**Ducted micro FPV quadcopter, 70 mm wheelbase**

**Who needs it**
- A chain of hobby shops wants a ready-to-fly indoor racer for club pilots, who steer by the live camera picture.
- Pilots hit gates, walls and floors many times a session. The shops renegotiate the price each year and send broken craft back at our cost.

**Goals**
- 20,000 a year.
- Factory cost at most 45 euros, battery included.
- Flies 6 minutes on one 3.7 V lithium polymer cell, at a mean draw of 14 W.
- Full thrust at least twice its own weight.
- Live 480p picture. In level flight the camera looks 10 to 20 degrees upward.

**Limits**
- At most 40 g ready to fly.
- Fits a case pocket of 105 x 105 x 45 mm standing up, antenna included.
- Survives a 2 m fall onto a hard floor with nothing to replace.
- Walls and hands can't reach the blades from the side.
- Used indoors, 10 to 35 °C.

**Must fit what the shops stock**
- Flight boards on the 25.5 mm square hole pattern, with grommets for 3.7 mm holes.
- Propellers for 1 mm shafts.
- BT2.0 battery plugs.

**Service**
- Battery changed by hand, without tools.
- Motors, propellers and camera changed with a small cross-head screwdriver.

**Rules**
- Radio approval for 2.4 GHz control and 5.8 GHz video.

**The maker**
- A plastics moulder with hand-assembly benches.
- Tooling money covers side actions in one mould only.
- The benches have screwdrivers and soldering irons, but no gluing or curing.

# The design

## What 40 g and 6 minutes demand

I size at the mass limit of 40 g.

- **Thrust:** twice the weight is 0.040 × 9.81 × 2 = 0.78 N, or 0.20 N per rotor.
- **Energy:** 14 W × 0.1 h = 1.4 Wh. A 300 mAh cell holds 1.11 Wh and lasts 4.8 minutes. A 400 mAh cell holds 1.48 Wh and lasts 6.3.
- **Fall:** 0.040 × 9.81 × 2 = 0.78 J, taken by the rings, the underside or the canopy. This shapes the plastic, not the flight loads.

Heights below count from the underside of the motor seats, and the nose points to −y.

## Fitting four rotors round a 25.5 mm board

A 70 mm diagonal puts the rotors 49.5 mm apart. Turned 45 degrees, the board's holes lie 18.03 mm from the centre, in the gaps between the rings.

| Choice | Taken | Alternative | Why it loses |
|---|---|---|---|
| Propeller | 35 mm | 31 mm | Ideal hover power rises by 35/31, 13 % |
| | | 40 mm | The board's relief grows from 21.4 to 23.9 mm radius. Hole centres are 25.65 mm from the rotor axes, so 1.75 mm is left for a hole of 1.85 mm radius |
| Drive | Direct | Geared | Four more gear pairs to buy, with teeth in the crash path |
| Cell | Under the board | Above it | The canopy rises by the cell's 8.5 mm; the antenna tip reaches 46 mm against 45 |
| Cell's hold | Moulded tongues | Rubber band | One more piece to buy, fit and lose |
| Frame | One moulding | Four ducts on a plate | Screwed joints where crash loads concentrate |

The lips are 41.5 mm across and leave 8 mm between rings. Each ring covers heights 8.4 to 14.0, and the blades turn between 10.5 and 13.7. The throat opens from 36.0 to 36.8 mm before the lip flares, which leaves the blade tips about 0.9 mm.

## Turning the propellers

I buy 0802 brushless motors of 25,000 rpm per volt.

- **Torque:** the constant is 60/(2π × 25,000) = 0.38 mNm/A. At 3.7 A, less 0.35 A idle current, that is 1.3 mNm.
- **Power:** at an expected 48,000 rpm the shaft gives 0.0013 × 5,027 = 6.5 W.
- **Need:** ideal power for 0.78 N over four 35 mm discs is 0.78^1.5/√(2 × 1.2 × 0.00385) = 7.2 W, or 1.8 W per rotor. The propeller must turn 28 % of shaft power into useful flow. That is likely, but needs a thrust stand.
- **Bearings:** two bronze bushes, 4 mm apart between centres, guide the 1 mm shaft with 0.015 mm radial play. That is small beside the tip gap.
- **Structure:** three struts carry each motor. The thinnest section is about 0.9 × 1.8 mm. A third of 0.20 N at 17.7 mm gives 1.2 Nmm over 0.24 mm³, about 5 MPa. That is flight alone; the motor's jolt in a fall loads the struts harder and still has to be worked out.

Three M1.4 screws from below hold each motor. Their heads are sunk flush, and they engage 1.5 mm of thread.

## A frame that bends instead of breaking

The frame is polypropylene. Polycarbonate makes the same shape a third heavier. ABS is stiffer but yields at 2 to 3 % strain, and the cell's tongues alone reach up to 1.5 × 1.3 × 1.1/10.5² = 1.9 %. Polypropylene has several times that in hand, and turns brittle only near 0 °C, below the 10 °C limit.

Ring walls are 0.9 mm. Four curved webs join the rings, and cross bars carry the posts.

## Holding the cell without a tool

The cell slides in from the rear up to a tab, with its nose under a ledge. Two tongues on the strap below press it up against the ledge and the rear post's boss, by an estimated 2.5 N each once the plastic has relaxed, still to be tested. Four ribs, 0.1 mm above the cell, stop the tongues from lifting it on the way in. The craft stands on the strap, 1.6 mm below the motor seats. Under their crests the bent tongues stay 0.2 mm off the floor; the toe of the rear one's ramp can touch it.

At a friction of 0.3 on both faces the hold is 3 N, or about 29 g of acceleration on the 10.4 g pack. Forward crashes load the tab; a hard backward one can throw the cell out. Friction alone won't do there, since a soft lithium cell can be pierced on the floor and burn.

## Camera in the canopy

A camera on the frame would need its own bracket and still need a cover. The canopy carries it instead, on two side eyes and a tail. The lens looks 15 degrees up. Slotted lugs take the transmitter's upper corners, and a small screwed retainer presses the camera up into them. The rings reach over 20 mm ahead of the canopy's foremost point, so a flat wall meets them first.

Open sides give access to the camera plug and let the antenna out. A clip on the roof's edge keeps knocks off the antenna's solder joint.

## Board, current and leads

The board floats on four silicone grommets, because the rotors shake the frame at up to 800 Hz and the inertial sensor sits on the board. It has four motor bridges, the receiver and the converters. Four motors at 3.7 A take 15 A, the battery plug's peak rating. A shunt lets the processor hold the total there.

Three leads per motor run along a strut below the blades to a plug under the board. Five camera leads arch behind their plug, with slack to unplug it. The battery pair is 1.55 mm thick and snaps into 1.5 mm keyholes in the rear web, which take pulls off the solder.

## What each process asks

At 20,000 a year moulds pay for themselves, and printing four rings per craft would not.

| Piece | Material | Process | What it asks |
|---|---|---|---|
| Frame | PP | Injection moulding, two halves | Parting at the lip edges, 0.7° draft, side openings that run out at the top or bottom |
| Canopy | PP | Injection moulding with slides, then drilling | Windows that widen outward |
| Camera retainer | PP | Injection moulding | Everything rises from one flat face |
| Flight board | FR4 | Etched, placed, reflowed | Edges relieved round the rings |
| Propellers | PC | Bought | 1 mm shaft |
| Motors, camera, cell, plugs, screws, grommets | Various | Bought | Their own mounts |

Only the canopy's mould has slides, as the tooling money demands.

## Assembly and service

1. Screw the motors into the frame.
2. Solder the battery lead to the board and fit the grommets. Lower the board onto the posts, drive the front screw, press the battery lead into its keyholes and connect the motors from below.
3. Swing the camera into the canopy, screw on the retainer and clip in the antenna.
4. Screw on the canopy with three screws and connect the camera through the right window.
5. Press on the propellers, slide in the cell and plug it in.

The tail screw, the only one driven down over the seated cell, ends 2.1 mm above its top. A motor comes out after its plug and three screws. The camera comes out after its plug, three canopy screws, the antenna's clip and two screws in the retainer.

## Check against the brief

| Target | Verdict |
|---|---|
| 70 mm wheelbase | Met: 49.5 × √2 = 70.0 |
| Case 105 x 105 x 45 mm | Met: 91 x 91 x 39.1 with antenna |
| 40 g | Met: 35 g, of which 24 g is bought parts and about 11 g mouldings, board and wires |
| 6 minutes at 14 W, 3.7 V | To be tested, also at 10 °C: 6.3 minutes to an empty cell, almost no reserve. Landing with charge left takes a larger cell and cradle |
| Thrust twice the weight | To be tested; a shortfall calls for another propeller or motor |
| 2 m fall | Missed as modelled: a fall on the tail throws the cell out. To be tested once the cell's floor and catch are fitted, with the many hits of a club session as well |
| Blades shielded from the side | Met: 8.4 to 14.0 covers 10.5 to 13.7 |
| 480p, camera 10 to 20° up | Met: rated 480p, 15° |
| Stocked boards, propellers, plugs | Met at the interfaces: 25.5 mm pattern, 1 mm shaft, BT2.0. To be tested: whether each stocked board's outline clears the rings |
| Battery change by hand | To be tested for force |
| Screwdriver service | Met for motors and camera, provided the spare camera comes with its antenna and leads soldered on; to be tested for pulling off the pressed propellers |
| Radio approval | To be tested |
| 10 to 35 °C | To be tested: falls at 10 °C, motor bridges, motor plugs and battery plug at 35 °C |
| 20,000 a year | To be tested: bench time per craft |
| Slides in one mould, no gluing | Met |
| 45 euros | Not costed; served by the frame mould without slides, the moulded cell hold and the bought propellers. Parts, moulding and bench time must be priced before release |

Weak spots still open:
- The tongues press harder when new, and relax while a cell is left in. Their thickness has to be settled by measuring hand force and hold in both states.
- The lens glass stands 0.1 mm proud of its ring, where a gate's edge can strike it. The canopy's hood, now flush with the ring, must reach further forward.
- The tail has three holes. I use the middle one; whether the others give a useful camera angle is untested.

## What could set the cell on fire

All three of these points hold up the release.

- Much of the cell's underside is open, and only friction keeps the cell from leaving backward. It needs a separate polypropylene floor with a catch behind the cell that a thumb releases; this costs one more mould and some of the 5 g and 5.9 mm in hand. The model that follows has neither floor nor catch. Still to be worked out are the floor's fixing to the frame, the room the bent tongues need above it, and a catch that holds the cell in a fall on the tail yet yields to a thumb.
- At full throttle the motor plugs carry more than their rated 1 A, and the battery plug has no margin at 15 A, its peak, and is rated for only 9 A lasting; all sit close to the cell. The processor must therefore let the total pass 9 A only in bursts, and cut it back before any of them overheats, in repeated bursts too. The firmware for this isn't part of the design yet. A heating test at 35 °C has to set the limits.
- Cutting back can't help the motor plugs in level flight, where the craft would sink. Half the thrust takes about half the torque, and so 0.65/0.38 + 0.35 = 2.1 A per motor. Each lead carries that two thirds of the time, which heats it like a steady 1.7 A. The heating test has to cover level flight as well; if the plugs get too hot there, they must give way to ones with a higher rating.

design.py (build123d, millimetres) builds the pieces and their assembly, and ends with product, the parts list, where each made piece names the folder of its shop programs. Its other words: bodies: what moves as one, the first standing still; joins: how the copies of a body hold; joints: a tree, each at 0 in the pose drawn; holds_by: the pair that keeps a setting, or hand, or load; loose: taken away before the rest moves; flexible: thin and springy; stops: copies that meet at the end of a range; followers: pushed along until they touch; cables: drawn only; order: each copy with the way it comes from, and how far; show: about six seconds of the product at work; comes_out: pulls right out; limbs: a latch, tab or flap that bends as part of its piece; yearly: how many are made in a year; spec: the ratings, loads, sizes and flows of such a product; turn: leaves its place by turning; drives: what moves each axis; balances: it walks, flies, swims or balances. Part 1 of 2:

FILE: design.py
"""Ducted micro FPV quadcopter, 70 mm wheelbase. The nose points to -Y, the craft's left is +X."""
import math
from bisect import bisect
from functools import cache

from build123d import *


BOTTOM = (Align.CENTER, Align.CENTER, Align.MIN)
TOP = (Align.CENTER, Align.CENTER, Align.MAX)
UP, DOWN = (0, 0, 1), (0, 0, -1)

# ---- Frame; all heights count from the underside of the motor seats
ROTOR_PITCH = 49.5
ROTOR = ROTOR_PITCH / 2
DUCT_WALL = 0.9
DUCT_R, DUCT_Z = 18.0, 8.4  # throat, at the duct's lower edge
FLARE_R, FLARE_Z = 18.4, 12.1  # where the lip begins to flare
LIP_R, LIP_Z, LIP_EDGE = 20.75, 14.0, 0.8
NICK_R, NICK_DEPTH, NICK_FROM, NICK_ARC = 20.2, 0.25, 137, 20  # the shallow step in the front right duct's lip
WEB_CENTRE, WEB_R, WEB_CAP, WEB_WALL = 45.5, 15.7, 1.5, 1.1
STRUT_W, GUSSET_W, GUSSET_Z = 1.8, 5.0, 6.4
SEAT_T, SEAT_R, SEAT_CORNER, SEAT_BLEND = 1.4, 4.6, 6.5, 6.0  # three-cornered motor seat; SEAT_R reaches its sides
STRUT_TOP = [(DUCT_R, DUCT_Z), (17.3, 6.2), (14.8, 3.7), (11.2, 2.0), (8.6, 1.5), (SEAT_CORNER, SEAT_T)]
STRUT_UNDER = [(DUCT_R + DUCT_WALL, DUCT_Z), (18.15, 5.9), (15.5, 2.8), (11.6, 0.7), (8.8, 0.15), (SEAT_CORNER, 0)]
MOTOR_PCD, MOTOR_SCREW_D = 6.6, 1.4  # the 3 x M1.4 mount of 08-size motors
SEAT_HOLE_D, SEAT_BORE_D, SEAT_SINK_D, SEAT_SINK = 1.6, 2.6, 2.7, 0.4
BOARD_PITCH = 25.5  # the 25.5 mm whoop pattern, turned 45 degrees
POST = BOARD_PITCH / math.sqrt(2)
POST_D, POST_PILOT_D, BOSS_D, BOSS_Z, POST_Z = 2.9, 1.0, 4.0, 10.6, 14.3
BAR_T, SIDE_BAR, END_BAR_T, END_BAR, SHOULDER_Y = 1.2, 19.7, 1.8, 18.9, 3.6
INNER_BAR = 16.6  # each side post stands between two bars
SHOULDER_Z = LIP_Z - 0.35
WELL_R = 20.9  # shoulders keep within this radius of a duct's axis, so that the board drops in
CRADLE_X, CRADLE_T = 10.8, 1.2
CRADLE_OUTLINE = [(8.3, 0), (9.6, 2.2), (9.9, 6.0), (12.5, DUCT_Z)]
CRADLE_WINDOW = [(4.8, 2.3), (7.4, 4.8), (7.9, BOSS_Z)]
STRAP_T, STRAP_W, STRAP_Z, STRAP_RAMP = 1.3, 4.0, -0.3, 1.2  # the strap under the cell, with a ramp on its rear edge
# Two tongues spring from the strap and press the cell up against the posts' bosses with about 2.5 N each
TONGUE_L, TONGUE_ROOT_W, TONGUE_TIP_W, TONGUE_BITE, TONGUE_RAMP, RAMP_ANGLE = 10.5, 13.0, 8.4, 1.1, 1.5, 30
STOP_W, STOP_T, STOP_Z, LEDGE_L, LEDGE_T = 8.0, 1.1, 5.0, 2.0, 1.6  # the cell's nose butts on a tab and lies under a ledge
GUIDE_X, GUIDE_Y, GUIDE_T, GUIDE_PLAY, GUIDE_LEAD = 6.1, 12.1, 1.6, 0.1, 1.2  # four ribs keep the tongues from lifting the cell on its way in
GRIP_Z, GRIP_D, GRIP_NECK = 9.7, 1.5, 1.2  # keyholes in the rear web grip the battery lead
LIFT = STRAP_T - STRAP_Z  # the craft stands on the strap
DRAFT = 0.7

# ---- Motor 0802
SHAFT_D, SHAFT_Z0, SHAFT_Z1 = 1.0, 0.8, 13.0
BASE_T, LOBE_D, TUBE_D, TUBE_Z, BUSH_D, BUSH_L = 1.6, 2.6, 2.8, 6.9, 2.0, 1.5
STATOR_D, STATOR_Z, STATOR_H, TEETH, TOOTH_W, YOKE_D = 8.0, 4.5, 2.0, 9, 0.7, 3.7
BELL_D, BELL_TOP_D, BELL_Z0, BELL_SHOULDER_Z, BELL_Z1, BELL_WALL = 11.0, 9.5, 3.9, 6.9, 8.0, 0.45
SPOKES, SPOKE_W, VENT_R0, VENT_R1 = 10, 0.55, 1.8, 4.3
MAGNETS, AIR_GAP = 12, 0.15
CLIP_T, CLIP_D, GROOVE_D = 0.2, 2.1, 0.7

# ---- Propeller, the standard 35 mm three-blade one; rows: radius, leading edge (across, height), trailing edge (across, height), thickness
HUB_D, HUB_Z, HUB_H = 3.3, 9.6, 4.5
HUB_BORE_D, CRUSH_D, CRUSH_BITE = 1.15, 0.25, 0.1  # three crush ribs grip the standard 1 mm shaft, 0.1 tight on its diameter
BLADES, BLADE_CAMBER, TRAILING_EDGE = 3, 0.045, 0.15  # the camber is a share of the chord
BLADE = [(1.0, 0.9, 3.8, -0.8, 1.3, 0.8), (3.0, 1.6, 3.9, -2.2, 1.0, 0.7), (5.0, 1.8, 4.0, -3.3, 1.2, 0.6), (8.0, 1.9, 4.0, -3.3, 1.7, 0.55),
         (12.0, 1.7, 4.0, -2.8, 2.2, 0.45), (15.0, 1.4, 3.9, -2.4, 2.4, 0.4), (16.6, 1.1, 3.8, -2.2, 2.5, 0.35), (17.4, 0.4, 3.5, -2.0, 2.6, 0.3)]

# ---- Canopy; rows: y, height of the crown, half width, fullness, flare of the arms
CANOPY_WALL, DOME_H = 1.3, 20
WINDOW_ROUND, EDGE_ROUND, HOOD_BLEND = 0.5, 0.3, 1.0
DOME = [(-20, 24.4, 6.3, 4.0, 0), (-18.5, 27.4, 7.15, 3.6, 0), (-16.5, 29.7, 8.3, 3.3, 0), (-14, 31.3, 9.8, 3.3, 0), (-11, 32.5, 11.4, 3.25, 0.5),
        (-7, 33.3, 12.3, 3.15, 2.6), (-3, 33.0, 12.2, 2.7, 5.8), (1, 30.8, 11.7, 2.5, 9.0), (5, 26.5, 11.0, 2.6, 9.6), (9, 21.1, 10.6, 3.0, 9.6),
        (12, 17.5, 10.4, 4.0, 9.6), (15, 15.8, 10.4, 5.0, 9.6), (17, 15.5, 10.4, 6.0, 9.6), (25, 15.5, 10.4, 6.0, 9.6)]
ROOM_Y = -18.4  # inner face of the nose
TAIL_Z, TAIL_W, TAIL_PITCH, EYE_D, EYE_Z, EYE_HOLE_D = 15.5, 5.1, 3.3, 4.2, 16.0, 1.4
ROOF_EDGE = [(8.3, -1.2), (5.7, 2.2), (4.1, 5.6), (3.0, 9.0), (TAIL_W / 2, 13.0)]
WINDOW_X0, WINDOW_X1 = 5.8, 21.0
WINDOW_IN = [(2.5, 25.3), (-3.5, 29.1), (-6.8, 28.8), (-10.2, 27.0), (-11.8, 23.6), (-11.7, 20.5), (-10.0, 18.3), (-6.5, 16.8), (0, 15.8)]
WINDOW_OUT = [(5.0, 37.4), (-3.5, 40.0), (-8.6, 38.8), (-15.4, 34.0), (-18.0, 25.4), (-17.0, 20.4), (-12.8, 18.1), (-7.0, 16.8), (0, 15.8)]
NOTCH = [(-20.3, POST_Z - 1), (-19.6, 16.8), (-18.7, 18.5), (-17.6, 19.1), (-16.4, 18.1), (-14.8, 16.1), (-12.6, 14.8), (-9.0, POST_Z - 0.2)]
SLOT_PITCH, SLOT_W, SLOT_L, SLOT_Y, SLOT_CORNER = 4.4, 2.4, 5.4, -8.7, 0.9
ROOF_HOLE_X, ROOF_HOLE_Y, ROOF_HOLE_D = 3.0, 1.3, 2.2
LENS_TILT, LENS_D, LENS_PLAY = 15, 10.0, 0.2
LENS = Plane((0, -19.0, 25.7), x_dir=(1, 0, 0), z_dir=(0, -math.cos(math.radians(LENS_TILT)), math.sin(math.radians(LENS_TILT))))
HOOD_RIM, HOOD_DROP, HOOD_CORNER, HOOD_DEPTH, HOOD_TAPER = 1.25, 10.7, 2.8, 6.0, 12
CHIN_TOP, CHIN_DEPTH, CHIN_R, CHIN_BEVEL = 2.6, 0.45, 18, 1.3  # the convex floor of the recess under the lens, bevelled round the ring
BARREL_Y, BARREL_Z, BARREL_D, BARREL_L, BARREL_BORE_D = -23.6, 15.5, 2.6, 4.2, 1.4
LUG_T, LUG_CATCH, LUG_PLAY = 1.2, 0.9, 0.2
JAW_W, JAW_L, JAW_REACH, JAW_SEAT, JAW_MOUTH = 3.2, 1.5, 1.2, 1.05, 0.9  # a clip on the roof's edge grips the antenna and keeps knocks off its solder joint

# ---- Camera retainer: a bridge on two bosses in the canopy presses the camera up into its lugs and hooks behind it
RETAINER_X, RETAINER_Y, RETAINER_Z, RETAINER_T, RETAINER_W = 6.45, -13.6, 16.9, 1.2, 2.9
RETAINER_BOSS_D, RETAINER_BOSS_TURN, RETAINER_PILOT_L = 2.6, 32, 5.0
SADDLE_W, SADDLE_DEPTH, SADDLE_BITE, HOOK_H, RIB_T = 6.0, 9.4, 0.3, 1.2, 1.0
RETAINER_HOLES = [(RETAINER_X, RETAINER_Y), (-RETAINER_X, RETAINER_Y)]

# ---- Camera with video transmitter, measured back from the lens
CAMERA_W, CAMERA_TOP, CAMERA_BOTTOM, CAMERA_BOARD_T = 14.0, 6.2, -7.2, 0.8
SENSOR_DEPTH, VTX_DEPTH, GLASS_D, RING_L = 10.6, 15.5, 7.8, 3.0
SENSOR_BOTTOM, HOLDER_W, HOLDER_L = -5.8, 9.0, 3.5
ANTENNA_D, ANTENNA_L, ANTENNA_RISE = 1.15, 16.4, 37.5  # its length and angle from the clip on
ANTENNA_LAP = (-6.0, -3.0, 1.0)  # its screen is soldered flat along the transmitter's back: across, from, to
WHIP = Plane((-7.2, 1.9, 27.1), x_dir=(1, 0, 0), z_dir=(0, math.cos(math.radians(ANTENNA_RISE)), math.sin(math.radians(ANTENNA_RISE))))

# ---- Flight board and cell
BOARD_Z, BOARD_T, RELIEF_R = 11.6, 1.0, 21.4  # the board floats 0.5 clear of the frame's shoulders
BOARD_SIDE, BOARD_FRONT, BOARD_REAR, BOARD_CORNER = 18.9, -18.9, 26.2, 1.3
BOARD_HOLE, BOARD_HOLE_D = (9.4, 2.9), 2.0
GROMMET_D, GROMMET_WAIST_D, GROMMET_SQUEEZE, BOARD_SCREW_HEAD = 4.6, 3.7, 0.4, 0.6
POST_SCREW_D, POST_SCREW_L, MOTOR_SCREW_L = 1.2, 5.0, 2.5  # the screws in the canopy's eyes, the front post and the motor seats
SOCKET_X, SOCKET_Y, PIN_PITCH, MOTOR_HOUSING = 12.9, 3.3, 1.25, (3.2, 5.5, 4.2)  # PicoBlade 1.25 sockets, three pins
CAMERA_SOCKET, CAMERA_PITCH, CAMERA_HOUSING = (-9.6, 0.0), 1.0, (2.9, 7.0, 4.25)  # JST SH socket, five pins
ARCH_RISE, ARCH_BACK = 4.2, 3.0  # the camera's leads arch above and behind their plug
SOCKET_OFFSET, PLUG_BITE, PLUG_PROUD = 0.45, 0.02, 0.6  # each housing stands outward of its pads
AERIAL_PAD = (0.25, -14.9)  # the receiver's wire aerial is soldered here
LEAD_PITCH, LEAD_Y, LEAD_HOLE_D, LEAD_D = 3.4, 24.4, 1.4, 1.55  # the battery lead and its holes in the board
LEAD_HOLES = [(LEAD_PITCH / 2, LEAD_Y), (-LEAD_PITCH / 2, LEAD_Y)]
CELL_W, CELL_H, CELL_L, CELL_BEVEL, CELL_FRONT = 19.2, 8.5, 35.0, 2.5, -16.3  # 5.1 cm3, as the 752035 drone cells of 400 mAh
CELL_SHOULDER = 4.4  # the upper bevels reach further down, so that the cell passes the rear struts
CELL_REAR, CELL_FLOOR = CELL_FRONT + CELL_L, DUCT_Z - CELL_H
TONGUE_TIP = (STRAP_W / 2 + TONGUE_L, CELL_FLOOR + TONGUE_BITE)
PLUG_W, PLUG_H, PLUG_L, PLUG_Z, PIN_D, CONTACT_D = 6.4, 3.2, 2.8, 3.2, 1.0, 1.6  # estimated sizes of the BT2.0 plug and socket
SHROUD_T, SHROUD_L, KEY = 0.5, 2.5, 0.7  # the socket's two cut corners let the plug on one way round only

# name, x, y, sense of turning from above, heading of the first strut and of the first blade
ROTORS = [("front left", ROTOR, -ROTOR, 1, 90, 0), ("rear right", -ROTOR, ROTOR, 1, 270, 60),
          ("front right", -ROTOR, -ROTOR, -1, 90, 60), ("rear left", ROTOR, ROTOR, -1, 270, 0)]
POSTS = [(0, -POST), (POST, 0), (-POST, 0), (0, POST)]


def both_sides(half):
    """A half outline, followed by its mirror image."""
    return [*half, *[(-u, v) for u, v in reversed(half)]]


def bowl_line(points):
    """A strut's line from the duct to the seat: straight along the gusset, then bowed."""
    Line(*points[:2])
    Spline(*points[1:], tangents=[(-1, -1.6), (-1, 0)])


def duct_inside():
    """The duct's inner line, from its throat to the top of its lip."""
    Line((DUCT_R, DUCT_Z), (FLARE_R, FLARE_Z))
    TangentArc((FLARE_R, FLARE_Z), (LIP_R - 0.4, LIP_Z), tangent=(FLARE_R - DUCT_R, FLARE_Z - DUCT_Z))


def duct():
    """One duct with its three struts and its motor seat; the first strut points along X."""
    with BuildPart() as bowl:
        with BuildSketch(Plane.XZ):
            with BuildLine():
                bowl_line(STRUT_TOP)
                bowl_line(STRUT_UNDER)
                Line(STRUT_TOP[0], STRUT_UNDER[0])
                Polyline(STRUT_TOP[-1], (0, SEAT_T), (0, 0), STRUT_UNDER[-1])
            make_face()
        revolve()
    with BuildPart() as strut:
        with BuildSketch(Plane.YZ):
            Polygon(*both_sides([(STRUT_W / 2, -1), (STRUT_W / 2, GUSSET_Z), (GUSSET_W / 2, DUCT_Z)]), align=None)
        extrude(amount=LIP_R)
    with BuildPart() as spider:
        with BuildSketch(Plane.XY.offset(-1)):
            RegularPolygon(SEAT_R, 3, major_radius=False)
            with PolarLocations(0, 3):
                Rectangle(2.5 * SEAT_R, STRUT_W, align=(Align.MIN, Align.CENTER))
            fillet([corner for corner in vertices() if Vector(corner).length < 2 * SEAT_R], SEAT_BLEND)
        extrude(amount=SEAT_T + 2)
        with PolarLocations(0, 3):
            add(strut.part)
        add(bowl.part.rotate(Axis.Z, 60), mode=Mode.INTERSECT)
    neck = (FLARE_R + DUCT_WALL - 0.07, FLARE_Z - 0.7)
    with BuildPart() as part:
        with BuildSketch(Plane.XZ):
            with BuildLine():
                duct_inside()
                RadiusArc((LIP_R - 0.4, LIP_Z), (LIP_R, LIP_Z - 0.25), 0.45)
                Line((LIP_R, LIP_Z - 0.25), (LIP_R, LIP_Z - LIP_EDGE))
                TangentArc(neck, (LIP_R, LIP_Z - LIP_EDGE), tangent=Vector(neck) - Vector(STRUT_UNDER[0]))
                Polyline(neck, STRUT_UNDER[0], STRUT_TOP[0])
            make_face()
        revolve()
        add(spider.part)
        Cylinder(SEAT_BORE_D / 2, SEAT_T, align=BOTTOM, mode=Mode.SUBTRACT)
        with PolarLocations(MOTOR_PCD / 2, 3):
            Cylinder(SEAT_HOLE_D / 2, SEAT_T, align=BOTTOM, mode=Mode.SUBTRACT)
            Cylinder(SEAT_SINK_D / 2, SEAT_SINK, align=BOTTOM, mode=Mode.SUBTRACT)
    return part.part


def drafted_wall(x, thickness, z0, z1):
    """A wall's section about x, thinner toward its lower edge."""
    lean = (z1 - z0) * math.tan(math.radians(DRAFT))
    Polygon((x - thickness / 2 + lean, z0), (x + thickness / 2 - lean, z0), (x + thickness / 2, z1), (x - thickness / 2, z1), align=None)


def well(z0, z1, r0, r1):
    """The star-shaped room between the ducts."""
    with BuildPart() as star:
        with Locations((0, 0, z0)):
            Box(ROTOR_PITCH - 2, ROTOR_PITCH - 2, z1 - z0, align=BOTTOM)
            with GridLocations(ROTOR_PITCH, ROTOR_PITCH, 2, 2):
                Cone(r0, r1, z1 - z0, align=BOTTOM, mode=Mode.SUBTRACT)
    return star.part


def tongue_line(drop):
    """The tongues' line from the front tip to the foot of the rear one's ramp, that far under their upper face."""
    (tip, crest), root = TONGUE_TIP, STRAP_W / 2
    foot = (tip + TONGUE_RAMP, crest - max(drop, TONGUE_RAMP * math.tan(math.radians(RAMP_ANGLE))))
    for way in (1, -1):
        TangentArc((way * root, STRAP_Z - drop), (way * tip, crest - drop), tangent=(way, 0))
    Line((-root, STRAP_Z - drop), (root, STRAP_Z - drop))
    Line((tip, crest - drop), foot)
    return (-tip, crest - drop), foot


def tongue_plan():
    """Both tongues from above; they narrow toward their tips."""
    half = [(TONGUE_TIP_W / 2, -TONGUE_TIP[0]), (TONGUE_ROOT_W / 2, -STRAP_W / 2), (TONGUE_ROOT_W / 2, STRAP_W / 2), (TONGUE_TIP_W / 2, TONGUE_TIP[0] + TONGUE_RAMP)]
    with BuildSketch() as plan:
        Polygon(*both_sides(half), align=None)
        fillet([corner for corner in vertices() if abs(corner.Y) > STRAP_W], 1.0)
    return plan.sketch


def cradle_floor():
    """The strap, which follows the cell's lower bevels, and its two tongues."""
    knee, rail = CELL_W / 2 - CELL_BEVEL + 0.4, CRADLE_WINDOW[0][1]
    with BuildPart() as tongues:
        with BuildSketch(Plane.YZ):
            with BuildLine():
                for upper, lower in zip(tongue_line(0), tongue_line(STRAP_T)):
                    Line(upper, lower)
            make_face()
        extrude(amount=TONGUE_ROOT_W, both=True)
        with BuildSketch(Plane.XY.offset(-2 * LIFT)):
            add(tongue_plan())
        extrude(amount=DUCT_Z, mode=Mode.INTERSECT)
    with BuildPart() as floor:
        with BuildSketch(Plane.XZ):
            Polygon(*both_sides([(knee + STRAP_T, -LIFT), (CRADLE_X, 0), (CRADLE_X, rail)]), align=None)
        extrude(amount=STRAP_W / 2, both=True)
        for y, drop in ((-STRAP_W, 0), (STRAP_W / 2 - STRAP_RAMP, 0), (STRAP_W / 2, STRAP_RAMP * math.tan(math.radians(RAMP_ANGLE)))):
            with BuildSketch(Plane.XZ.offset(-y)):
                Polygon(*both_sides([(knee, STRAP_Z - drop), (knee + rail + 1, STRAP_Z - drop + rail + 1)]), align=None)
        loft(ruled=True, mode=Mode.SUBTRACT)
        add(tongues.part)
    return floor.part


def cell_stop():
    """The ledge at the front boss, and the tab that hangs from it between two gussets."""
    with BuildPart() as stop:
        with Locations((0, -END_BAR, DUCT_Z)):
            Box(STOP_W, END_BAR + CELL_FRONT + LEDGE_L, LEDGE_T, align=(Align.CENTER, Align.MIN, Align.MIN))
        with BuildSketch(Plane.XY.offset(DUCT_Z)):
            with Locations((0, CELL_FRONT)):
                Rectangle(STOP_W, END_BAR + END_BAR_T / 2 + CELL_FRONT - 0.1, align=(Align.CENTER, Align.MAX))
            with Locations((0, CELL_FRONT - STOP_T)):
                Rectangle(STOP_W - 2 * STOP_T, END_BAR, align=(Align.CENTER, Align.MAX), mode=Mode.SUBTRACT)
        extrude(amount=STOP_Z - DUCT_Z, taper=DRAFT)
        with BuildSketch(Plane.YZ):
            heel = -END_BAR - END_BAR_T / 2
            Polygon((heel, DUCT_Z), (heel, STOP_Z), (CELL_FRONT - STOP_T - 0.2, STOP_Z), align=None)
        extrude(amount=STOP_W, both=True, mode=Mode.SUBTRACT)
        chamfer(stop.edges().group_by(Axis.Y)[-1].sort_by(Axis.Z)[0], 0.6)
    return stop.part


def cell_guides():
    """Two ribs on each side of the cradle, each with a lead-in at the rear, keep the cell off the board and lead it under the ledge."""
    with BuildPart() as guides:
        with BuildSketch(Plane.YZ.offset(GUIDE_X)):
            for way in (1, -1):
                drafted_wall(way * GUIDE_Y, GUIDE_T, DUCT_Z + GUIDE_PLAY, SHOULDER_Z)
            chamfer(vertices().group_by(Axis.Y)[0].sort_by(Axis.X)[1::2], GUIDE_LEAD)
        extrude(amount=CRADLE_X - GUIDE_X, dir=(1, 0, 0))
        mirror(about=Plane.YZ)
    return guides.part


def make_frame():
    with BuildPart() as web:
        with BuildSketch(Plane.XZ):
            drafted_wall(WEB_R, WEB_WALL, DUCT_Z, LIP_Z - LIP_EDGE + 0.2)
            with Locations((WEB_R, LIP_Z)):
                Rectangle(WEB_CAP, LIP_EDGE - 0.2, align=(Align.CENTER, Align.MAX))
        revolve(revolution_arc=70)
    with BuildPart() as cradle_side:
        with BuildSketch(Plane.XZ):
            drafted_wall(CRADLE_X, CRADLE_T + 0.1, 0, SHOULDER_Z)
        extrude(amount=LIP_R, both=True)
        with BuildSketch(Plane.YZ):
            Polygon(*both_sides([*CRADLE_OUTLINE, (CRADLE_OUTLINE[-1][0], SHOULDER_Z)]), align=None)
            Polygon(*both_sides([*CRADLE_WINDOW, (CRADLE_WINDOW[-1][0], SHOULDER_Z)]), align=None, mode=Mode.SUBTRACT)
            fillet(vertices().filter_by_position(Axis.Y, 0, 5), 2)
        extrude(amount=LIP_R, mode=Mode.INTERSECT)
    with BuildPart() as middle:
        # Cross bars and cradle sides rise to the lips, then the well for the board is cleared
        for plane, place, thickness in ((Plane.XZ, SIDE_BAR, BAR_T), (Plane.XZ, INNER_BAR, BAR_T), (Plane.YZ, END_BAR, END_BAR_T)):
            for way in (1, -1):
                with BuildSketch(plane):
                    drafted_wall(way * place, thickness, DUCT_Z, SHOULDER_Z)
                extrude(amount=8.5, both=True)
        add([cradle_side.part, cradle_side.part.rotate(Axis.Z, 180), cell_guides()])
        add(well(BOSS_Z, LIP_Z, WELL_R, LIP_R + 0.05), mode=Mode.SUBTRACT)
        for way in (1, -1):
            with BuildSketch(Plane.XZ.offset(-SHOULDER_Y * way)):
                drafted_wall(SIDE_BAR, BAR_T, DUCT_Z, SHOULDER_Z)
                mirror(about=Plane.YZ)
            extrude(amount=-1.5 * way)
        with PolarLocations(WEB_CENTRE, 4):
            add(web.part.rotate(Axis.Z, 180 - 35))
        with BuildSketch(Plane.XZ, mode=Mode.PRIVATE) as wall_middle:
            Polygon((0, DUCT_Z), (DUCT_R + 0.5, DUCT_Z), (FLARE_R + 0.5, FLARE_Z), (FLARE_R + 1.0, FLARE_Z + 1.0),
                    (LIP_R - 0.4, LIP_Z - 0.3), (LIP_R - 0.4, LIP_Z + 1), (0, LIP_Z + 1), align=None)
        with GridLocations(ROTOR_PITCH, ROTOR_PITCH, 2, 2):
            add(Solid.revolve(wall_middle.sketch.face(), 360, Axis.Z), mode=Mode.SUBTRACT)
    with BuildPart() as frame:
        with Locations(Location((ROTOR, -ROTOR), ROTORS[0][4])):
            add(duct())
        mirror(about=Plane.YZ)
        mirror(about=Plane.XZ)
        add([middle.part, cradle_floor(), cell_stop()])
        with BuildSketch(Plane.XZ.offset(WEB_R - WEB_CENTRE)):
            with Locations(*[(x, GRIP_Z) for x, _ in LEAD_HOLES]):
                Circle(GRIP_D / 2)
                Polygon(*both_sides([(GRIP_D / 2, DUCT_Z - GRIP_Z), (GRIP_NECK / 2, -GRIP_D / 2), (GRIP_NECK / 2, 0)]), align=None)
        extrude(amount=WEB_CAP, both=True, mode=Mode.SUBTRACT)
        with Locations(Location((-ROTOR, -ROTOR, LIP_Z - NICK_DEPTH), NICK_FROM)):
            Cylinder(NICK_R, 2 * NICK_DEPTH, arc_size=NICK_ARC, align=None, mode=Mode.SUBTRACT)
        # Posts for the board
        with BuildSketch(Plane.XY.offset(DUCT_Z)):
            with Locations(*POSTS):
                Circle(BOSS_D / 2)
        extrude(amount=BOSS_Z - DUCT_Z, taper=DRAFT)
        with Locations(*[(x, y, BOSS_Z) for x, y in POSTS]):
            Cone(POST_D / 2, POST_D / 2 - 0.06, POST_Z - BOSS_Z, align=BOTTOM)
            Cylinder(POST_PILOT_D / 2, 2 * (POST_Z - BOSS_Z), mode=Mode.SUBTRACT)
        chamfer([edge for edge in frame.edges().group_by(Axis.Z)[-1] if edge.radius > POST_PILOT_D], 0.2)
    return frame.part


def blend(rows, y):
    """The row at y, on curves that pass through the given rows and never overshoot them."""
    k = min(max(bisect([row[0] for row in rows], y) - 1, 0), len(rows) - 2)
    rate = lambda i, j: (rows[i + 1][j] - rows[i][j]) / (rows[i + 1][0] - rows[i][0])
    slope = lambda p, q: 2 * p * q / (p + q) if p * q > 0 else 0
    step = rows[k + 1][0] - rows[k][0]
    t, values = (y - rows[k][0]) / step, []
    for j in range(1, len(rows[0])):
        p, q = slope(rate(max(k - 1, 0), j), rate(k, j)), slope(rate(k, j), rate(min(k + 1, len(rows) - 2), j))
        values.append((1 + 2 * t) * (1 - t) ** 2 * rows[k][j] + t * t * (3 - 2 * t) * rows[k + 1][j] + t * (1 - t) * step * ((1 - t) * p - t * q))
    return values


def dome_point(y, angle):
    """A point of the dome's section at y; the angle runs from its foot (0) to its crown (90)."""
    crown, half, full, flare = blend(DOME, y)
    c, s = math.cos(math.radians(angle)), math.sin(math.radians(angle))
    reach = (abs(c) ** full + abs(s) ** full) ** (-1 / full)
    low = min(max((0.62 - reach * s) / 0.42, 0), 1)
    return Vector(half * reach * c + flare * low * low * (3 - 2 * low) + 0.8 * (0.1 - reach * s) * low, y, crown - DOME_H * (1 - reach * s))


@cache
def dome(wall=0.0):
    """The canopy's outer body, or with a wall the room inside it."""
    y0, y1 = (ROOM_Y, DOME[-1][0] + 1) if wall else (DOME[0][0], DOME[-1][0])
    angles, sections = [-5 if wall else 0, *range(6, 85, 6), 90], []
    for y in (y0 + (y1 - y0) * k / 30 for k in range(31)):
        half = []
        for angle in angles:
            normal = (dome_point(y + 0.1, angle) - dome_point(y - 0.1, angle)).cross(dome_point(y, angle + 1) - dome_point(y, angle - 1)).normalized()
            across = Vector(normal.X, 0, normal.Z)
            half.append(dome_point(y, angle) - across * (wall / across.length ** 2))
        points = half + [Vector(-p.X, p.Y, p.Z) for p in half[-2::-1]]
        sections.append(Wire([Edge.make_spline(points, parameters=list(range(len(points)))), Edge.make_line(points[-1], points[0])]))
    return Solid.make_loft(sections)


@cache
def side_window(margin=0.0):
    """The left window, which widens outward; with a margin, that much larger all round."""
    with BuildPart() as window:
        for x, points in ((WINDOW_X0, WINDOW_IN), (WINDOW_X1, WINDOW_OUT)):
            ways = [(Vector(b) - Vector(a)).normalized().rotate(Axis.Z, -90) for a, b in zip([points[0], *points], [*points[1:], points[-1]])]
            points = [Vector(p) + way * margin for p, way in zip(points, ways)]
            with BuildSketch(Plane.YZ.offset(x)):
                with BuildLine():
                    add(Edge.make_spline(points, parameters=list(range(len(points)))))
                    Polyline(points[-1], (points[0].X, points[-1].Y), points[0])
                make_face()
        loft(ruled=True)
    return window.part


def underside():
    """All that lies under the canopy's lower edge, the notch behind the nose included."""
    with BuildPart() as below:
        with BuildSketch(Plane.YZ):
            with BuildLine():
                Spline(*NOTCH)
                Polyline(NOTCH[-1], (NOTCH[-1][0], NOTCH[0][1]), NOTCH[0])
            make_face()
        extrude(amount=POST - 3, both=True)
        with Locations((0, 0, POST_Z)):
            Box(2 * ROTOR_PITCH, 2 * ROTOR_PITCH, 2 * DOME_H, align=TOP)
    return below.part


def hood_outline(grow):
    """The lens hood's outline, grown from that of its recess."""
    r = LENS_D / 2 + grow
    with BuildSketch() as outline:
        with BuildLine():
            ThreePointArc((r, 0), (0, r), (-r, 0))
            FilletPolyline((-r, 0), (-r, -HOOD_DROP - grow), (r, -HOOD_DROP - grow), (r, 0), radius=HOOD_CORNER + grow)
        make_face()
    return outline.sketch


def lens_opening():
    """The opening for the lens, and the recess under it with its convex floor."""
    with BuildPart() as chin:
        with BuildSketch(Plane.XZ.offset(CHIN_TOP)):
            with Locations((0, -CHIN_DEPTH - CHIN_R)):
                Circle(CHIN_R)
        extrude(amount=2 * HOOD_DROP)
        Cylinder(LENS_D / 2, 4 * CHIN_R, rotation=(0, 0, 90), mode=Mode.SUBTRACT)
        Cone(LENS_D / 2 - CHIN_BEVEL, LENS_D / 2 + 2 * CHIN_BEVEL, 3 * CHIN_DEPTH, rotation=(0, 0, 90), align=TOP, mode=Mode.SUBTRACT)
    with BuildPart() as opening:
        with BuildSketch(Plane.XY.offset(1)):
            add(hood_outline(0))
        extrude(amount=-HOOD_DEPTH - 2)
        add(chin.part, mode=Mode.SUBTRACT)
    return (LENS.location * opening.part).cut(nose_barrel())


def nose_barrel():
    """The barrel on its tongue, before it is bored."""
    with BuildPart() as barrel:
        with BuildSketch(Plane.YZ):
            with Locations((BARREL_Y, BARREL_Z)):
                Circle(BARREL_D / 2)
                Polygon((0, -1.25), (3.2, -1.25), (3.2, 0.8), (0, 1.1), align=None)
        extrude(amount=BARREL_L / 2, both=True)
        fillet([edge for edge in barrel.edges() if abs(edge.center().X) > 1 and edge.center().Y < BARREL_Y + 3], EDGE_ROUND - 0.05)
    return barrel.part


def roof_cutter():
    """What is cut from above, so that the roof narrows into the tail."""
    with BuildPart() as cutter:
        with BuildSketch(Plane.XY.offset(-DOME_H)):
            with BuildLine():
                tip = POST + TAIL_PITCH
                Spline(*ROOF_EDGE, tangents=[(-1, 0.9), (0, 1)])
                Line(ROOF_EDGE[-1], (TAIL_W / 2, tip))
                RadiusArc((TAIL_W / 2, tip), (0, tip + TAIL_W / 2), -TAIL_W / 2)
                Polyline((0, tip + TAIL_W / 2), (0, 30), (30, 30), (30, ROOF_EDGE[0][1]), ROOF_EDGE[0])
            make_face()
            mirror(about=Plane.YZ)
        extrude(amount=3 * DOME_H)
    return cutter.part


def canopy_skin():
    """Dome, hood, barrel and tail as one solid, with the windows, all that is cut from above, and their rounds."""
    with BuildPart() as hood:
        for depth in (0, HOOD_DEPTH):
            with BuildSketch(LENS.offset(-depth)):
                add(hood_outline(HOOD_RIM + depth * math.tan(math.radians(HOOD_TAPER))))
        loft(ruled=True)
        fillet(hood.faces().sort_by(Axis(LENS.origin, LENS.z_dir))[-1].edges(), 0.25)
    with BuildPart() as skin:
        add(dome())
        split(bisect_by=LENS.offset(-0.8), keep=Keep.BOTTOM)
        with BuildSketch(Plane.YZ):  # the dome leaves the hood's lower corners free
            Polygon((-22, 0), (NOTCH[3][0], 0), (NOTCH[3][0], 18.9), (-18.4, 18.9), (-22, 15.6), align=None)
        extrude(amount=LIP_R, both=True, mode=Mode.SUBTRACT)
        add([hood.part, nose_barrel()])
        for cutter in (roof_cutter(), side_window(), side_window().mirror(Plane.YZ)):
            add(cutter, mode=Mode.SUBTRACT)
        # Crown slots, roof holes and the tail's three holes
        with BuildSketch():
            with Locations((0, SLOT_Y)):
                with GridLocations(SLOT_PITCH, 0, 3, 1):
                    RectangleRounded(SLOT_W, SLOT_L, SLOT_CORNER)
            with Locations((ROOF_HOLE_X, ROOF_HOLE_Y), (-ROOF_HOLE_X, ROOF_HOLE_Y)):
                Circle(ROOF_HOLE_D / 2)
            with Locations((0, POST)):
                with GridLocations(0, TAIL_PITCH, 1, 3):
                    Circle(EYE_HOLE_D / 2)
        extrude(amount=2 * DOME_H, mode=Mode.SUBTRACT)
        outside = lambda: max(skin.faces(), key=lambda face: face.area)
        rim = lambda chosen: [edge for edge in outside().outer_wire().edges() if chosen(edge @ 0.5, edge.length)]
        fillet(rim(lambda middle, length: length > DOME_H and abs(middle.X) > WINDOW_X0 and middle.Y < SLOT_Y and middle.Z > EYE_Z), WINDOW_ROUND)
        fillet(rim(lambda middle, length: middle.Y > 0), EDGE_ROUND)
        fillet(rim(lambda middle, length: middle.Y < DOME[3][0] and middle.Z > NOTCH[3][1]), HOOD_BLEND)
        fillet([edge for slot in outside().inner_wires() for edge in slot.edges() if slot.center().Y < 0], EDGE_ROUND)
    return skin.part


def on_camera(up, depth):
    """The y and z of a point that far above the lens's axis and behind its face."""
    return tuple(LENS.from_local_coords((0, up, -depth)))[1:]


def camera_lugs():
    """A slotted lug takes each upper corner of the transmitter; its short rear leg is the catch."""
    face, back = VTX_DEPTH - LUG_PLAY / 2, VTX_DEPTH + CAMERA_BOARD_T + LUG_PLAY / 2
    front, rear = on_camera(CAMERA_TOP - 1.9, face), on_camera(CAMERA_TOP - LUG_CATCH, back)
    with BuildPart() as lugs:
        with BuildSketch(Plane.YZ.offset(WINDOW_X0)):
            Polygon(front, on_camera(CAMERA_TOP, face), on_camera(CAMERA_TOP, back), rear,
                    (rear[0] + 1.2, rear[1] + 0.3), (rear[0] + 1.2, 29.0), (front[0], 30.7), (front[0] - 2.2, 31.3),
                    (front[0] - 2.2, front[1] + 1.2), (front[0] - 0.8, front[1] - 0.1), align=None)
        extrude(amount=LUG_T, dir=(1, 0, 0))
        mirror(about=Plane.YZ)
    return lugs.part


def antenna_clip():
    """Two jaws on the roof's right edge, open to the side."""
    with BuildPart() as clip:
        with BuildSketch(WHIP):
            with Locations((-JAW_REACH, 0)):
                Rectangle(JAW_REACH - WINDOW_X0 - WHIP.origin.X, JAW_W, align=(Align.MIN, Align.CENTER))
            fillet(vertices().group_by(Axis.X)[0], 0.5)
            Circle(JAW_SEAT / 2, mode=Mode.SUBTRACT)
            Polygon(*both_sides([(JAW_MOUTH / 2, 0), (JAW_MOUTH / 2, ANTENNA_D / 2), (ANTENNA_D / 2 + 0.1, JAW_REACH)]), rotation=90, align=None, mode=Mode.SUBTRACT)
        extrude(amount=JAW_L / 2, both=True)
    return clip.part


def retainer_bosses():
    """Two bosses for the retainer's screws, each run into the dome's wall."""
    with BuildPart() as bosses:
        with BuildSketch(Plane.XY.offset(RETAINER_Z)):
            with Locations(Location(RETAINER_HOLES[0], -RETAINER_BOSS_TURN)):
                SlotCenterPoint((RETAINER_BOSS_D, 0), (0, 0), RETAINER_BOSS_D)
        extrude(amount=DOME_H, taper=-DRAFT)
        with Locations((*RETAINER_HOLES[0], RETAINER_Z)):
            Cylinder(POST_PILOT_D / 2, RETAINER_PILOT_L, align=BOTTOM, mode=Mode.SUBTRACT)
        mirror(about=Plane.YZ)
    return bosses.part


@cache
def canopy_room():
    return dome(CANOPY_WALL).cut(retainer_bosses())


def canopy_eyes():
    """The eyes at the arms' ends, a little higher than they are left."""
    with BuildPart() as eyes:
        with BuildSketch(Plane.XY.offset(POST_Z - 1)):
            with Locations((POST, 0), (-POST, 0)):
                Circle(EYE_D / 2)
                Circle(EYE_HOLE_D / 2, mode=Mode.SUBTRACT)
        extrude(amount=EYE_Z - POST_Z + 1.05)
        fillet([edge for edge in eyes.edges().group_by(Axis.Z)[-1] if edge.radius > EYE_HOLE_D], WINDOW_ROUND)
        split(bisect_by=Plane.XY.offset(EYE_Z), keep=Keep.BOTTOM)
    return eyes.part


def make_canopy():
    with BuildPart() as canopy:
        add(canopy_skin())
        add(canopy_room(), mode=Mode.SUBTRACT)
        add(canopy_eyes())
        for cutter in (underside(), lens_opening()):
            add(cutter, mode=Mode.SUBTRACT)
        add([camera_lugs(), antenna_clip()])
        with Locations((0, BARREL_Y, BARREL_Z)):
            Cylinder(BARREL_BORE_D / 2, BARREL_L + 0.4, rotation=(0, 90, 0), mode=Mode.SUBTRACT)
    return canopy.part


def make_camera_retainer():
    back = SENSOR_DEPTH + CAMERA_BOARD_T + LUG_PLAY / 2
    saddle = [on_camera(SADDLE_BITE - HOLDER_W / 2, SADDLE_DEPTH + way * RIB_T / 2) for way in (1, -1)]
    foot, crest = on_camera(SENSOR_BOTTOM - 0.3, back), on_camera(SENSOR_BOTTOM + HOOK_H, back)
    tail, under = crest[0] + RIB_T, RETAINER_Z - RETAINER_T
    with BuildPart() as retainer:
        with BuildSketch(Plane.XY.offset(RETAINER_Z)):
            SlotCenterPoint((0, RETAINER_Y), RETAINER_HOLES[0], RETAINER_W)
            with Locations((0, RETAINER_Y)):
                Rectangle(SADDLE_W, tail - RETAINER_Y, align=(Align.CENTER, Align.MIN))
            fillet([corner for corner in vertices() if abs(corner.X) < RETAINER_X - 1 and corner.Y < tail - 1], 1.0)
            with Locations(*RETAINER_HOLES):
                Circle(EYE_HOLE_D / 2, mode=Mode.SUBTRACT)
        extrude(amount=-RETAINER_T)
        with BuildSketch(Plane.YZ):
            Polygon((saddle[1][0] - 0.05, under), (saddle[0][0] + 0.05, under), *saddle, align=None)
            Polygon((foot[0], under), (tail, under), (tail - 0.05, crest[1]), crest, foot, align=None)
        extrude(amount=SADDLE_W / 2, both=True)
    return retainer.part


def blade_point(row, share, side=0):
    """A point of a blade's aerofoil at that share of its chord: on its back (1), its face (-1) or its mean line (0)."""
    _, lead, lead_z, trail, trail_z, thickness = row
    nose, chord = Vector(lead, lead_z), Vector(trail - lead, trail_z - lead_z)
    half = (2.6 * (thickness - TRAILING_EDGE / 3) * math.sqrt(abs(share)) * (1 - share) + TRAILING_EDGE * share) / 2
    return nose + chord * share + chord.rotate(Axis.Z, -90) * (4 * BLADE_CAMBER * share * (1 - share) + side * half / chord.length)


@cache
def propeller():
    """The anticlockwise propeller; its first blade points along X."""
    steps = range(-6, 7)
    with BuildPart() as blade:
        for row in BLADE:
            points = [blade_point(row, (k / steps[-1]) ** 2, math.copysign(1, k)) for k in steps]
            with BuildSketch(Plane.YZ.offset(row[0])):
                with BuildLine():
                    add(Edge.make_spline(points, parameters=list(range(len(points)))))
                    Line(points[-1], points[0])
                make_face()
        loft()
    with BuildPart() as prop:
        Cylinder(HUB_D / 2, HUB_H, align=BOTTOM)
        fillet(prop.edges().sort_by(Axis.Z)[-1], 0.25)
        with PolarLocations(0, BLADES):
            add(blade.part)
        Cylinder(HUB_BORE_D / 2, SHAFT_Z1 - HUB_Z, align=BOTTOM, mode=Mode.SUBTRACT)
        crest = (SHAFT_D - CRUSH_BITE) / 2
        with PolarLocations(crest + CRUSH_D / 2, BLADES, start_angle=180 / BLADES):
            Cylinder(CRUSH_D / 2, SHAFT_Z1 - HUB_Z, align=BOTTOM)
        Cone(HUB_BORE_D / 2 + 0.2, crest - 0.1, 0.6, align=BOTTOM, mode=Mode.SUBTRACT)
    return prop.part


def make_propeller_ccw():
    return propeller()


def make_propeller_cw():
    with BuildPart() as prop:
        add(propeller())
        mirror(about=Plane.XZ, mode=Mode.REPLACE)
    return prop.part


def make_flight_board():
    # The bare board
    with BuildPart() as board:
        with BuildSketch():
            with Locations((0, BOARD_FRONT)):
                Rectangle(2 * BOARD_SIDE, BOARD_REAR - BOARD_FRONT, align=(Align.CENTER, Align.MIN))
            with GridLocations(ROTOR_PITCH, ROTOR_PITCH, 2, 2):
                Circle(RELIEF_R, mode=Mode.SUBTRACT)
            chamfer([corner for corner in vertices() if abs(corner.X) > POST], BOARD_CORNER)
            with Locations(*POSTS):
                Circle(GROMMET_WAIST_D / 2, mode=Mode.SUBTRACT)
            with Locations(BOARD_HOLE):
                Circle(BOARD_HOLE_D / 2, mode=Mode.SUBTRACT)
            with Locations(*LEAD_HOLES):
                Circle(LEAD_HOLE_D / 2, mode=Mode.SUBTRACT)
        extrude(amount=BOARD_T)
    return board.part


# ---- Bought parts. The motor's parts stand at their heights in the craft.
def make_motor_base():
    with BuildPart() as base:
        with BuildSketch(Plane.XY.offset(SEAT_T)):
            Circle(TUBE_D / 2 + 0.8)
            with PolarLocations(MOTOR_PCD / 4, 3):
                SlotCenterToCenter(MOTOR_PCD / 2, LOBE_D)
            with PolarLocations(MOTOR_PCD / 2, 3):
                Circle(MOTOR_SCREW_D / 2, mode=Mode.SUBTRACT)
        extrude(amount=BASE_T)
        with Locations((0, 0, SEAT_T)):
            Cylinder(TUBE_D / 2 + 0.3, STATOR_Z - SEAT_T, align=BOTTOM)
            Cylinder(TUBE_D / 2, TUBE_Z - SEAT_T, align=BOTTOM)
            Cylinder(BUSH_D / 2, TUBE_Z - SEAT_T, align=BOTTOM, mode=Mode.SUBTRACT)
    return base.part


def make_motor_bush():
    with BuildPart() as bush:
        Cylinder(BUSH_D / 2, BUSH_L, align=BOTTOM)
        Cylinder(SHAFT_D / 2 + 0.015, BUSH_L, align=BOTTOM, mode=Mode.SUBTRACT)
    return bush.part


def make_motor_stator():
    with BuildPart() as stator:
        with BuildSketch(Plane.XY.offset(STATOR_Z)):
            Circle(STATOR_D / 2)
            Circle(STATOR_D / 2 - 0.35, mode=Mode.SUBTRACT)
            with PolarLocations(STATOR_D / 2, TEETH, start_angle=180 / TEETH):
                Rectangle(1.5, 0.55, mode=Mode.SUBTRACT)
            with PolarLocations(STATOR_D / 4, TEETH):
                Rectangle(STATOR_D / 2 - 0.3, TOOTH_W)
            Circle(YOKE_D / 2)
            Circle(TUBE_D / 2, mode=Mode.SUBTRACT)
        extrude(amount=STATOR_H)
    return stator.part


def make_motor_winding():
    """Nine coils, and the ring of wire that links them."""
    with BuildPart() as coil:
        for radius, width in ((YOKE_D / 2 + 0.05, 1.25), (STATOR_D / 2 - 0.45, 2.3)):
            with BuildSketch(Plane.YZ.offset(radius)):
                RectangleRounded(width, STATOR_H + 1.5, 0.5)
        loft(ruled=True)
        Box(STATOR_D, TOOTH_W, STATOR_H, mode=Mode.SUBTRACT)
    with BuildPart() as winding:
        with Locations((0, 0, STATOR_Z + STATOR_H / 2)):
            with PolarLocations(0, TEETH):
                add(coil.part)
        with BuildSketch(Plane.XY.offset(STATOR_Z - 0.9)):
            Circle(YOKE_D / 2 + 0.7)
            Circle(YOKE_D / 2 + 0.2, mode=Mode.SUBTRACT)
        extrude(amount=0.4)
    return winding.part


def make_motor_bell():
    inner, roof = BELL_D / 2 - BELL_WALL, BELL_Z1 - BELL_WALL
    with BuildPart() as bell:
        with BuildSketch(Plane.XZ):
            Polygon((SHAFT_D / 2, TUBE_Z), (BUSH_D / 2, TUBE_Z), (TUBE_D / 2, roof), (BELL_TOP_D / 2 - 0.25, roof), (inner, BELL_SHOULDER_Z - 0.15),
                    (inner, BELL_Z0), (BELL_D / 2, BELL_Z0), (BELL_D / 2, BELL_SHOULDER_Z), (BELL_TOP_D / 2, BELL_Z1),
                    (1.2, BELL_Z1), (0.7, BELL_Z1 + 0.3), (SHAFT_D / 2, BELL_Z1 + 0.3), align=None)
        revolve()
        with BuildSketch(Plane.XY.offset(roof)):
            Circle(VENT_R1)
            Circle(VENT_R0, mode=Mode.SUBTRACT)
            with PolarLocations(VENT_R1, SPOKES):
                Rectangle(2 * VENT_R1 - 1, SPOKE_W, mode=Mode.SUBTRACT)
            fillet(vertices(), 0.25)
        extrude(amount=1, mode=Mode.SUBTRACT)
    return bell.part


def make_motor_magnet():
    with BuildPart() as magnet:
        with BuildSketch(Plane.XZ):
            with Locations((STATOR_D / 2 + AIR_GAP, STATOR_Z - 0.2)):
                Rectangle((BELL_D - STATOR_D) / 2 - BELL_WALL - AIR_GAP, STATOR_H + 0.4, align=Align.MIN)
        revolve(revolution_arc=0.8 * 360 / MAGNETS)
    return magnet.part


def make_motor_shaft():
    with BuildPart() as shaft:
        with Locations((0, 0, SHAFT_Z0)):
            Cylinder(SHAFT_D / 2, SHAFT_Z1 - SHAFT_Z0, align=BOTTOM)
        chamfer(shaft.edges().filter_by(GeomType.CIRCLE), 0.1)
        with BuildSketch(Plane.XY.offset(SEAT_T - CLIP_T - 0.05)):
            Circle(SHAFT_D)
            Circle(GROOVE_D / 2, mode=Mode.SUBTRACT)
        extrude(amount=CLIP_T, mode=Mode.SUBTRACT)
    return shaft.part


def make_motor_clip():
    with BuildPart() as clip:
        with BuildSketch(Plane.XY.offset(SEAT_T - CLIP_T - 0.05)):
            Circle(CLIP_D / 2)
            Circle(GROOVE_D / 2, mode=Mode.SUBTRACT)
            Rectangle(CLIP_D, 0.8 * GROOVE_D, align=(Align.MIN, Align.CENTER), mode=Mode.SUBTRACT)
        extrude(amount=CLIP_T)
    return clip.part


def micro_screw(d, length, head_d, head_h):
    with BuildPart() as screw:
        Cylinder(head_d / 2, head_h, align=BOTTOM)
        fillet(screw.edges().sort_by(Axis.Z)[-1], 0.6 * head_h)
        Cylinder(d / 2, length, align=TOP)
        with Locations((0, 0, head_h)):
            with PolarLocations(0, 2, angular_range=180):
                Box(d, 0.3, 0.7 * head_h, align=TOP, mode=Mode.SUBTRACT)
    return screw.part


def make_motor_screw():
    return micro_screw(MOTOR_SCREW_D, MOTOR_SCREW_L, 2.4, SEAT_SINK)


def make_canopy_screw():
    return micro_screw(POST_SCREW_D, POST_SCREW_L, 2.3, 0.5)


def make_board_screw():
    return micro_screw(POST_SCREW_D, POST_SCREW_L, 3.7, BOARD_SCREW_HEAD)

def make_grommet():
    """Its waist stands on z = 0. It is taller than its post, and is squeezed until the canopy or the screw's head seats on the post."""
    r, waist, bore, top = GROMMET_D / 2, GROMMET_WAIST_D / 2, POST_D / 2, POST_Z - BOARD_Z
    with BuildPart() as grommet:
        with BuildSketch(Plane.XZ):
            Polygon((bore, BOSS_Z - BOARD_Z), (r - 0.3, BOSS_Z - BOARD_Z), (r, -0.6), (r, 0), (waist, 0), (waist, BOARD_T), (r, BOARD_T), (r, top - 1.0),
                    (r - 0.3, top - 0.7), (r - 0.1, top - 0.4), (r - 0.3, top), (r - 0.6, top + GROMMET_SQUEEZE), (bore, top + GROMMET_SQUEEZE), align=None)
        revolve()
    return grommet.part


# The camera's parts look along +Z, with the lens ring's face on z = 0.
def make_camera():
    with BuildPart() as camera:
        Cylinder((LENS_D - LENS_PLAY) / 2, RING_L, align=TOP)
        chamfer(camera.edges().sort_by(Axis.Z)[-1], 0.15)
        Cylinder(GLASS_D / 2, SENSOR_DEPTH, align=TOP)
        with Locations((0, 0, -SENSOR_DEPTH)):
            Box(HOLDER_W, HOLDER_W, HOLDER_L, align=BOTTOM)
        with BuildSketch(Plane.XY.offset(-SENSOR_DEPTH)):  # sensor board; its upper corners clear the lugs
            Polygon(*both_sides([(CAMERA_W / 2, SENSOR_BOTTOM), (CAMERA_W / 2, 4.1), (WINDOW_X0 - 0.2, 4.1), (WINDOW_X0 - 0.2, CAMERA_TOP)]), align=None)
        extrude(amount=-CAMERA_BOARD_T)
        Cylinder(GLASS_D / 2, 1.0, align=TOP, mode=Mode.SUBTRACT)
    return camera.part


def make_camera_glass():
    with BuildPart() as glass:
        with BuildSketch(Plane.XZ):
            with BuildLine():
                Polyline((0, 0.1), (0, -1.0), (GLASS_D / 2, -1.0), (GLASS_D / 2, -0.45))
                TangentArc((0, 0.1), (GLASS_D / 2, -0.45), tangent=(1, 0))
            make_face()
        revolve()
    return glass.part


def make_camera_header():
    with BuildPart() as header:
        Box(2.0, 3.0, VTX_DEPTH - SENSOR_DEPTH - CAMERA_BOARD_T, align=BOTTOM)
    return header.part


def make_video_transmitter():
    with BuildPart() as vtx:
        with Locations((0, (CAMERA_TOP + CAMERA_BOTTOM) / 2, -VTX_DEPTH)):
            Box(CAMERA_W, CAMERA_TOP - CAMERA_BOTTOM, CAMERA_BOARD_T, align=TOP)
            Box(8, 9, 1.4, align=BOTTOM)  # shield can
    return vtx.part


def make_antenna():
    across, *ends = ANTENNA_LAP
    root, heel = (LENS.from_local_coords((across, up, -VTX_DEPTH - CAMERA_BOARD_T - ANTENNA_D / 2 + 0.02)) for up in ends)
    knee, tip = (WHIP.origin + WHIP.z_dir * reach for reach in (-JAW_L, ANTENNA_L))
    with BuildPart() as antenna:
        with BuildLine():
            Line(root, heel)
            Spline(heel, knee, tangents=[LENS.y_dir, WHIP.z_dir])
            Line(knee, tip)
        with BuildSketch(Plane(root, z_dir=LENS.y_dir)):
            Circle(ANTENNA_D / 2)
        sweep()
    return antenna.part


def socket(thick, wide, high):
    """A shrouded header; it stands on z = 0."""
    with BuildPart() as part:
        Box(thick, wide, high, align=BOTTOM)
        with Locations((0, 0, 1.0)):
            Box(thick - 1.0, wide - 1.0, high, align=BOTTOM, mode=Mode.SUBTRACT)
            Box(thick, 1.0, high, align=(Align.MIN, Align.CENTER, Align.MIN), mode=Mode.SUBTRACT)
    return part.part


def plug(thick, wide, high):
    """The keyed plug, as it sits in that header."""
    with BuildPart() as part:
        with Locations((0, 0, 1.0)):
            Box(thick - 1.0, wide - 1.0 + PLUG_BITE, high + PLUG_PROUD - 1.0, align=BOTTOM)
            Box(thick / 2, 0.9, high + PLUG_PROUD - 1.0, align=(Align.MIN, Align.CENTER, Align.MIN))
    return part.part


def make_motor_socket():
    return socket(*MOTOR_HOUSING)


def make_motor_plug():
    return plug(*MOTOR_HOUSING)


def make_camera_socket():
    return socket(*CAMERA_HOUSING)


def make_camera_plug():
    return plug(*CAMERA_HOUSING)


def make_battery():
    with BuildPart() as cell:
        with BuildSketch(Plane.XZ.offset(-CELL_REAR)):
            flat = CELL_W / 2 - CELL_BEVEL
            Polygon(*both_sides([(flat, CELL_FLOOR), (CELL_W / 2, CELL_FLOOR + CELL_BEVEL), (CELL_W / 2, DUCT_Z - CELL_SHOULDER), (flat, DUCT_Z)]), align=None)
        extrude(amount=CELL_L)
        fillet(cell.edges(), 0.6)
    return cell.part


# The battery's socket and its plug meet on y = 0.
def plug_section(grow):
    with BuildSketch() as section:
        Rectangle(PLUG_W + 2 * grow, PLUG_H + 2 * grow)
        chamfer(vertices().group_by(Axis.Y)[-1], KEY + 0.6 * grow)
    return section.sketch


def make_battery_socket():
    with BuildPart() as socket:
        with BuildSketch(Plane.XZ):
            add(plug_section(0))
            with GridLocations(LEAD_PITCH, 0, 2, 1):
                Circle(CONTACT_D / 2, mode=Mode.SUBTRACT)
        extrude(amount=PLUG_L)
    return socket.part


def make_battery_contact():
    with BuildPart() as contact:
        Cylinder(CONTACT_D / 2, PLUG_L, rotation=(90, 0, 0), align=BOTTOM)
        Cylinder(PIN_D / 2 - 0.002, PLUG_L - 0.3, rotation=(90, 0, 0), align=BOTTOM, mode=Mode.SUBTRACT)
    return contact.part


def make_battery_plug():
    with BuildPart() as plug:
        with BuildSketch(Plane.XZ.offset(SHROUD_L)):
            add(plug_section(SHROUD_T))
            with GridLocations(LEAD_PITCH, 0, 2, 1):
                Circle(PIN_D / 2, mode=Mode.SUBTRACT)
        extrude(amount=-SHROUD_L - PLUG_L)
        with BuildSketch(Plane.XZ):
            add(plug_section(0.05))
        extrude(amount=SHROUD_L, mode=Mode.SUBTRACT)
    return plug.part


def make_battery_pin():
    with BuildPart() as pin:
        with Locations((0, PLUG_L)):
            Cylinder(PIN_D / 2, 2 * PLUG_L - 0.5, rotation=(90, 0, 0), align=BOTTOM)
        chamfer(pin.edges().sort_by(Axis.Y)[0], 0.2)
    return pin.part


CRAFT = Location((0, 0, LIFT))
MOTOR_AT = [CRAFT * Location((x, y, 0), strut) for _, x, y, _, strut, _ in ROTORS]
BELL_AT = [CRAFT * Location((x, y, 0), angle) for (_, x, y, *_), angle in zip(ROTORS, (30, 30, 1, 1))]
PROP_AT = [CRAFT * Location((x, y, HUB_Z), blade) for _, x, y, _, _, blade in ROTORS]
SOCKET_AT = [CRAFT * Location((math.copysign(SOCKET_X + SOCKET_OFFSET, x), math.copysign(SOCKET_Y, y), BOARD_Z), (0, 180, 0 if x > 0 else 180)) for _, x, y, *_ in ROTORS]
CAMERA_SOCKET_AT = CRAFT * Location((CAMERA_SOCKET[0] - SOCKET_OFFSET, CAMERA_SOCKET[1], BOARD_Z + BOARD_T))
CAMERA_AT = CRAFT * LENS.location
PLUG_AT = CRAFT * Location((0, CELL_REAR + PLUG_L, PLUG_Z))

if __name__ == "__main__":
    frame, canopy, retainer, flight_board = make_frame(), make_canopy(), make_camera_retainer(), make_flight_board()
    propeller_ccw, propeller_cw = make_propeller_ccw(), make_propeller_cw()
    base, bush, stator, winding = make_motor_base(), make_motor_bush(), make_motor_stator(), make_motor_winding()
    bell, magnet, shaft, clip = make_motor_bell(), make_motor_magnet(), make_motor_shaft(), make_motor_clip()
    motor_screw, canopy_screw, board_screw, grommet = make_motor_screw(), make_canopy_screw(), make_board_screw(), make_grommet()
    camera, glass, header, vtx, antenna = make_camera(), make_camera_glass(), make_camera_header(), make_video_transmitter(), make_antenna()
    motor_socket, motor_plug, camera_socket, camera_plug = make_motor_socket(), make_motor_plug(), make_camera_socket(), make_camera_plug()
    battery, battery_socket, contact, battery_plug, pin = make_battery(), make_battery_socket(), make_battery_contact(), make_battery_plug(), make_battery_pin()
    assembly = Compound(children=[
        CRAFT * frame,  # Frame-1
        CRAFT * canopy,  # Canopy-1
        CRAFT * retainer,  # Camera retainer-1
        CRAFT * Pos(Z=BOARD_Z) * flight_board,  # Flight board-1
        *[at * propeller_ccw for at in PROP_AT[:2]],  # Propeller CCW
        *[at * propeller_cw for at in PROP_AT[2:]],  # Propeller CW
        *[at * base for at in MOTOR_AT],  # Motor base
        *[at * Pos(Z=z) * bush for at in MOTOR_AT for z in (SEAT_T, TUBE_Z - BUSH_L)],  # Motor bush
        *[at * stator for at in MOTOR_AT],  # Motor stator
        *[at * winding for at in MOTOR_AT],  # Motor winding
        *[at * bell for at in BELL_AT],  # Motor bell
        *[at * Rot(Z=k * 360 / MAGNETS) * magnet for at in BELL_AT for k in range(MAGNETS)],  # Motor magnet
        *[at * shaft for at in BELL_AT],  # Motor shaft
        *[at * clip for at in BELL_AT],  # Motor clip
        *[at * Rot(Z=k * 120) * Location((MOTOR_PCD / 2, 0, SEAT_SINK), (180, 0, 0)) * motor_screw for at in MOTOR_AT for k in range(3)],  # Motor screw
        *[CRAFT * Pos(x, y, BOARD_Z) * grommet for x, y in POSTS],  # Grommet
        CRAFT * Pos(*POSTS[0], POST_Z) * board_screw,  # Board screw-1
        *[CRAFT * Pos(x, y, z) * canopy_screw for (x, y), z in zip(POSTS[1:], (EYE_Z, EYE_Z, TAIL_Z))],  # Canopy screw
        *[CRAFT * Location((x, y, RETAINER_Z - RETAINER_T), (180, 0, 0)) * canopy_screw for x, y in RETAINER_HOLES],  # Canopy screw
        *[at * motor_socket for at in SOCKET_AT],  # Motor socket
        *[at * motor_plug for at in SOCKET_AT],  # Motor plug
        CAMERA_SOCKET_AT * camera_socket,  # Camera socket-1
        CAMERA_SOCKET_AT * camera_plug,  # Camera plug-1
        CAMERA_AT * camera,  # Camera-1
        CAMERA_AT * glass,  # Camera glass-1
        *[CAMERA_AT * Pos(x, y, -VTX_DEPTH) * header for x in (-5.9, 5.9) for y in (2.6, -3.8)],  # Camera header
        CAMERA_AT * vtx,  # Video transmitter-1
        CRAFT * antenna,  # Antenna-1
        CRAFT * battery,  # Battery-1
        PLUG_AT * battery_socket,  # Battery socket-1
        *[PLUG_AT * Pos(X=x) * contact for x, _ in LEAD_HOLES],  # Battery contact
        PLUG_AT * battery_plug,  # Battery plug-1
        *[PLUG_AT * Pos(X=x) * pin for x, _ in LEAD_HOLES],  # Battery pin
    ])
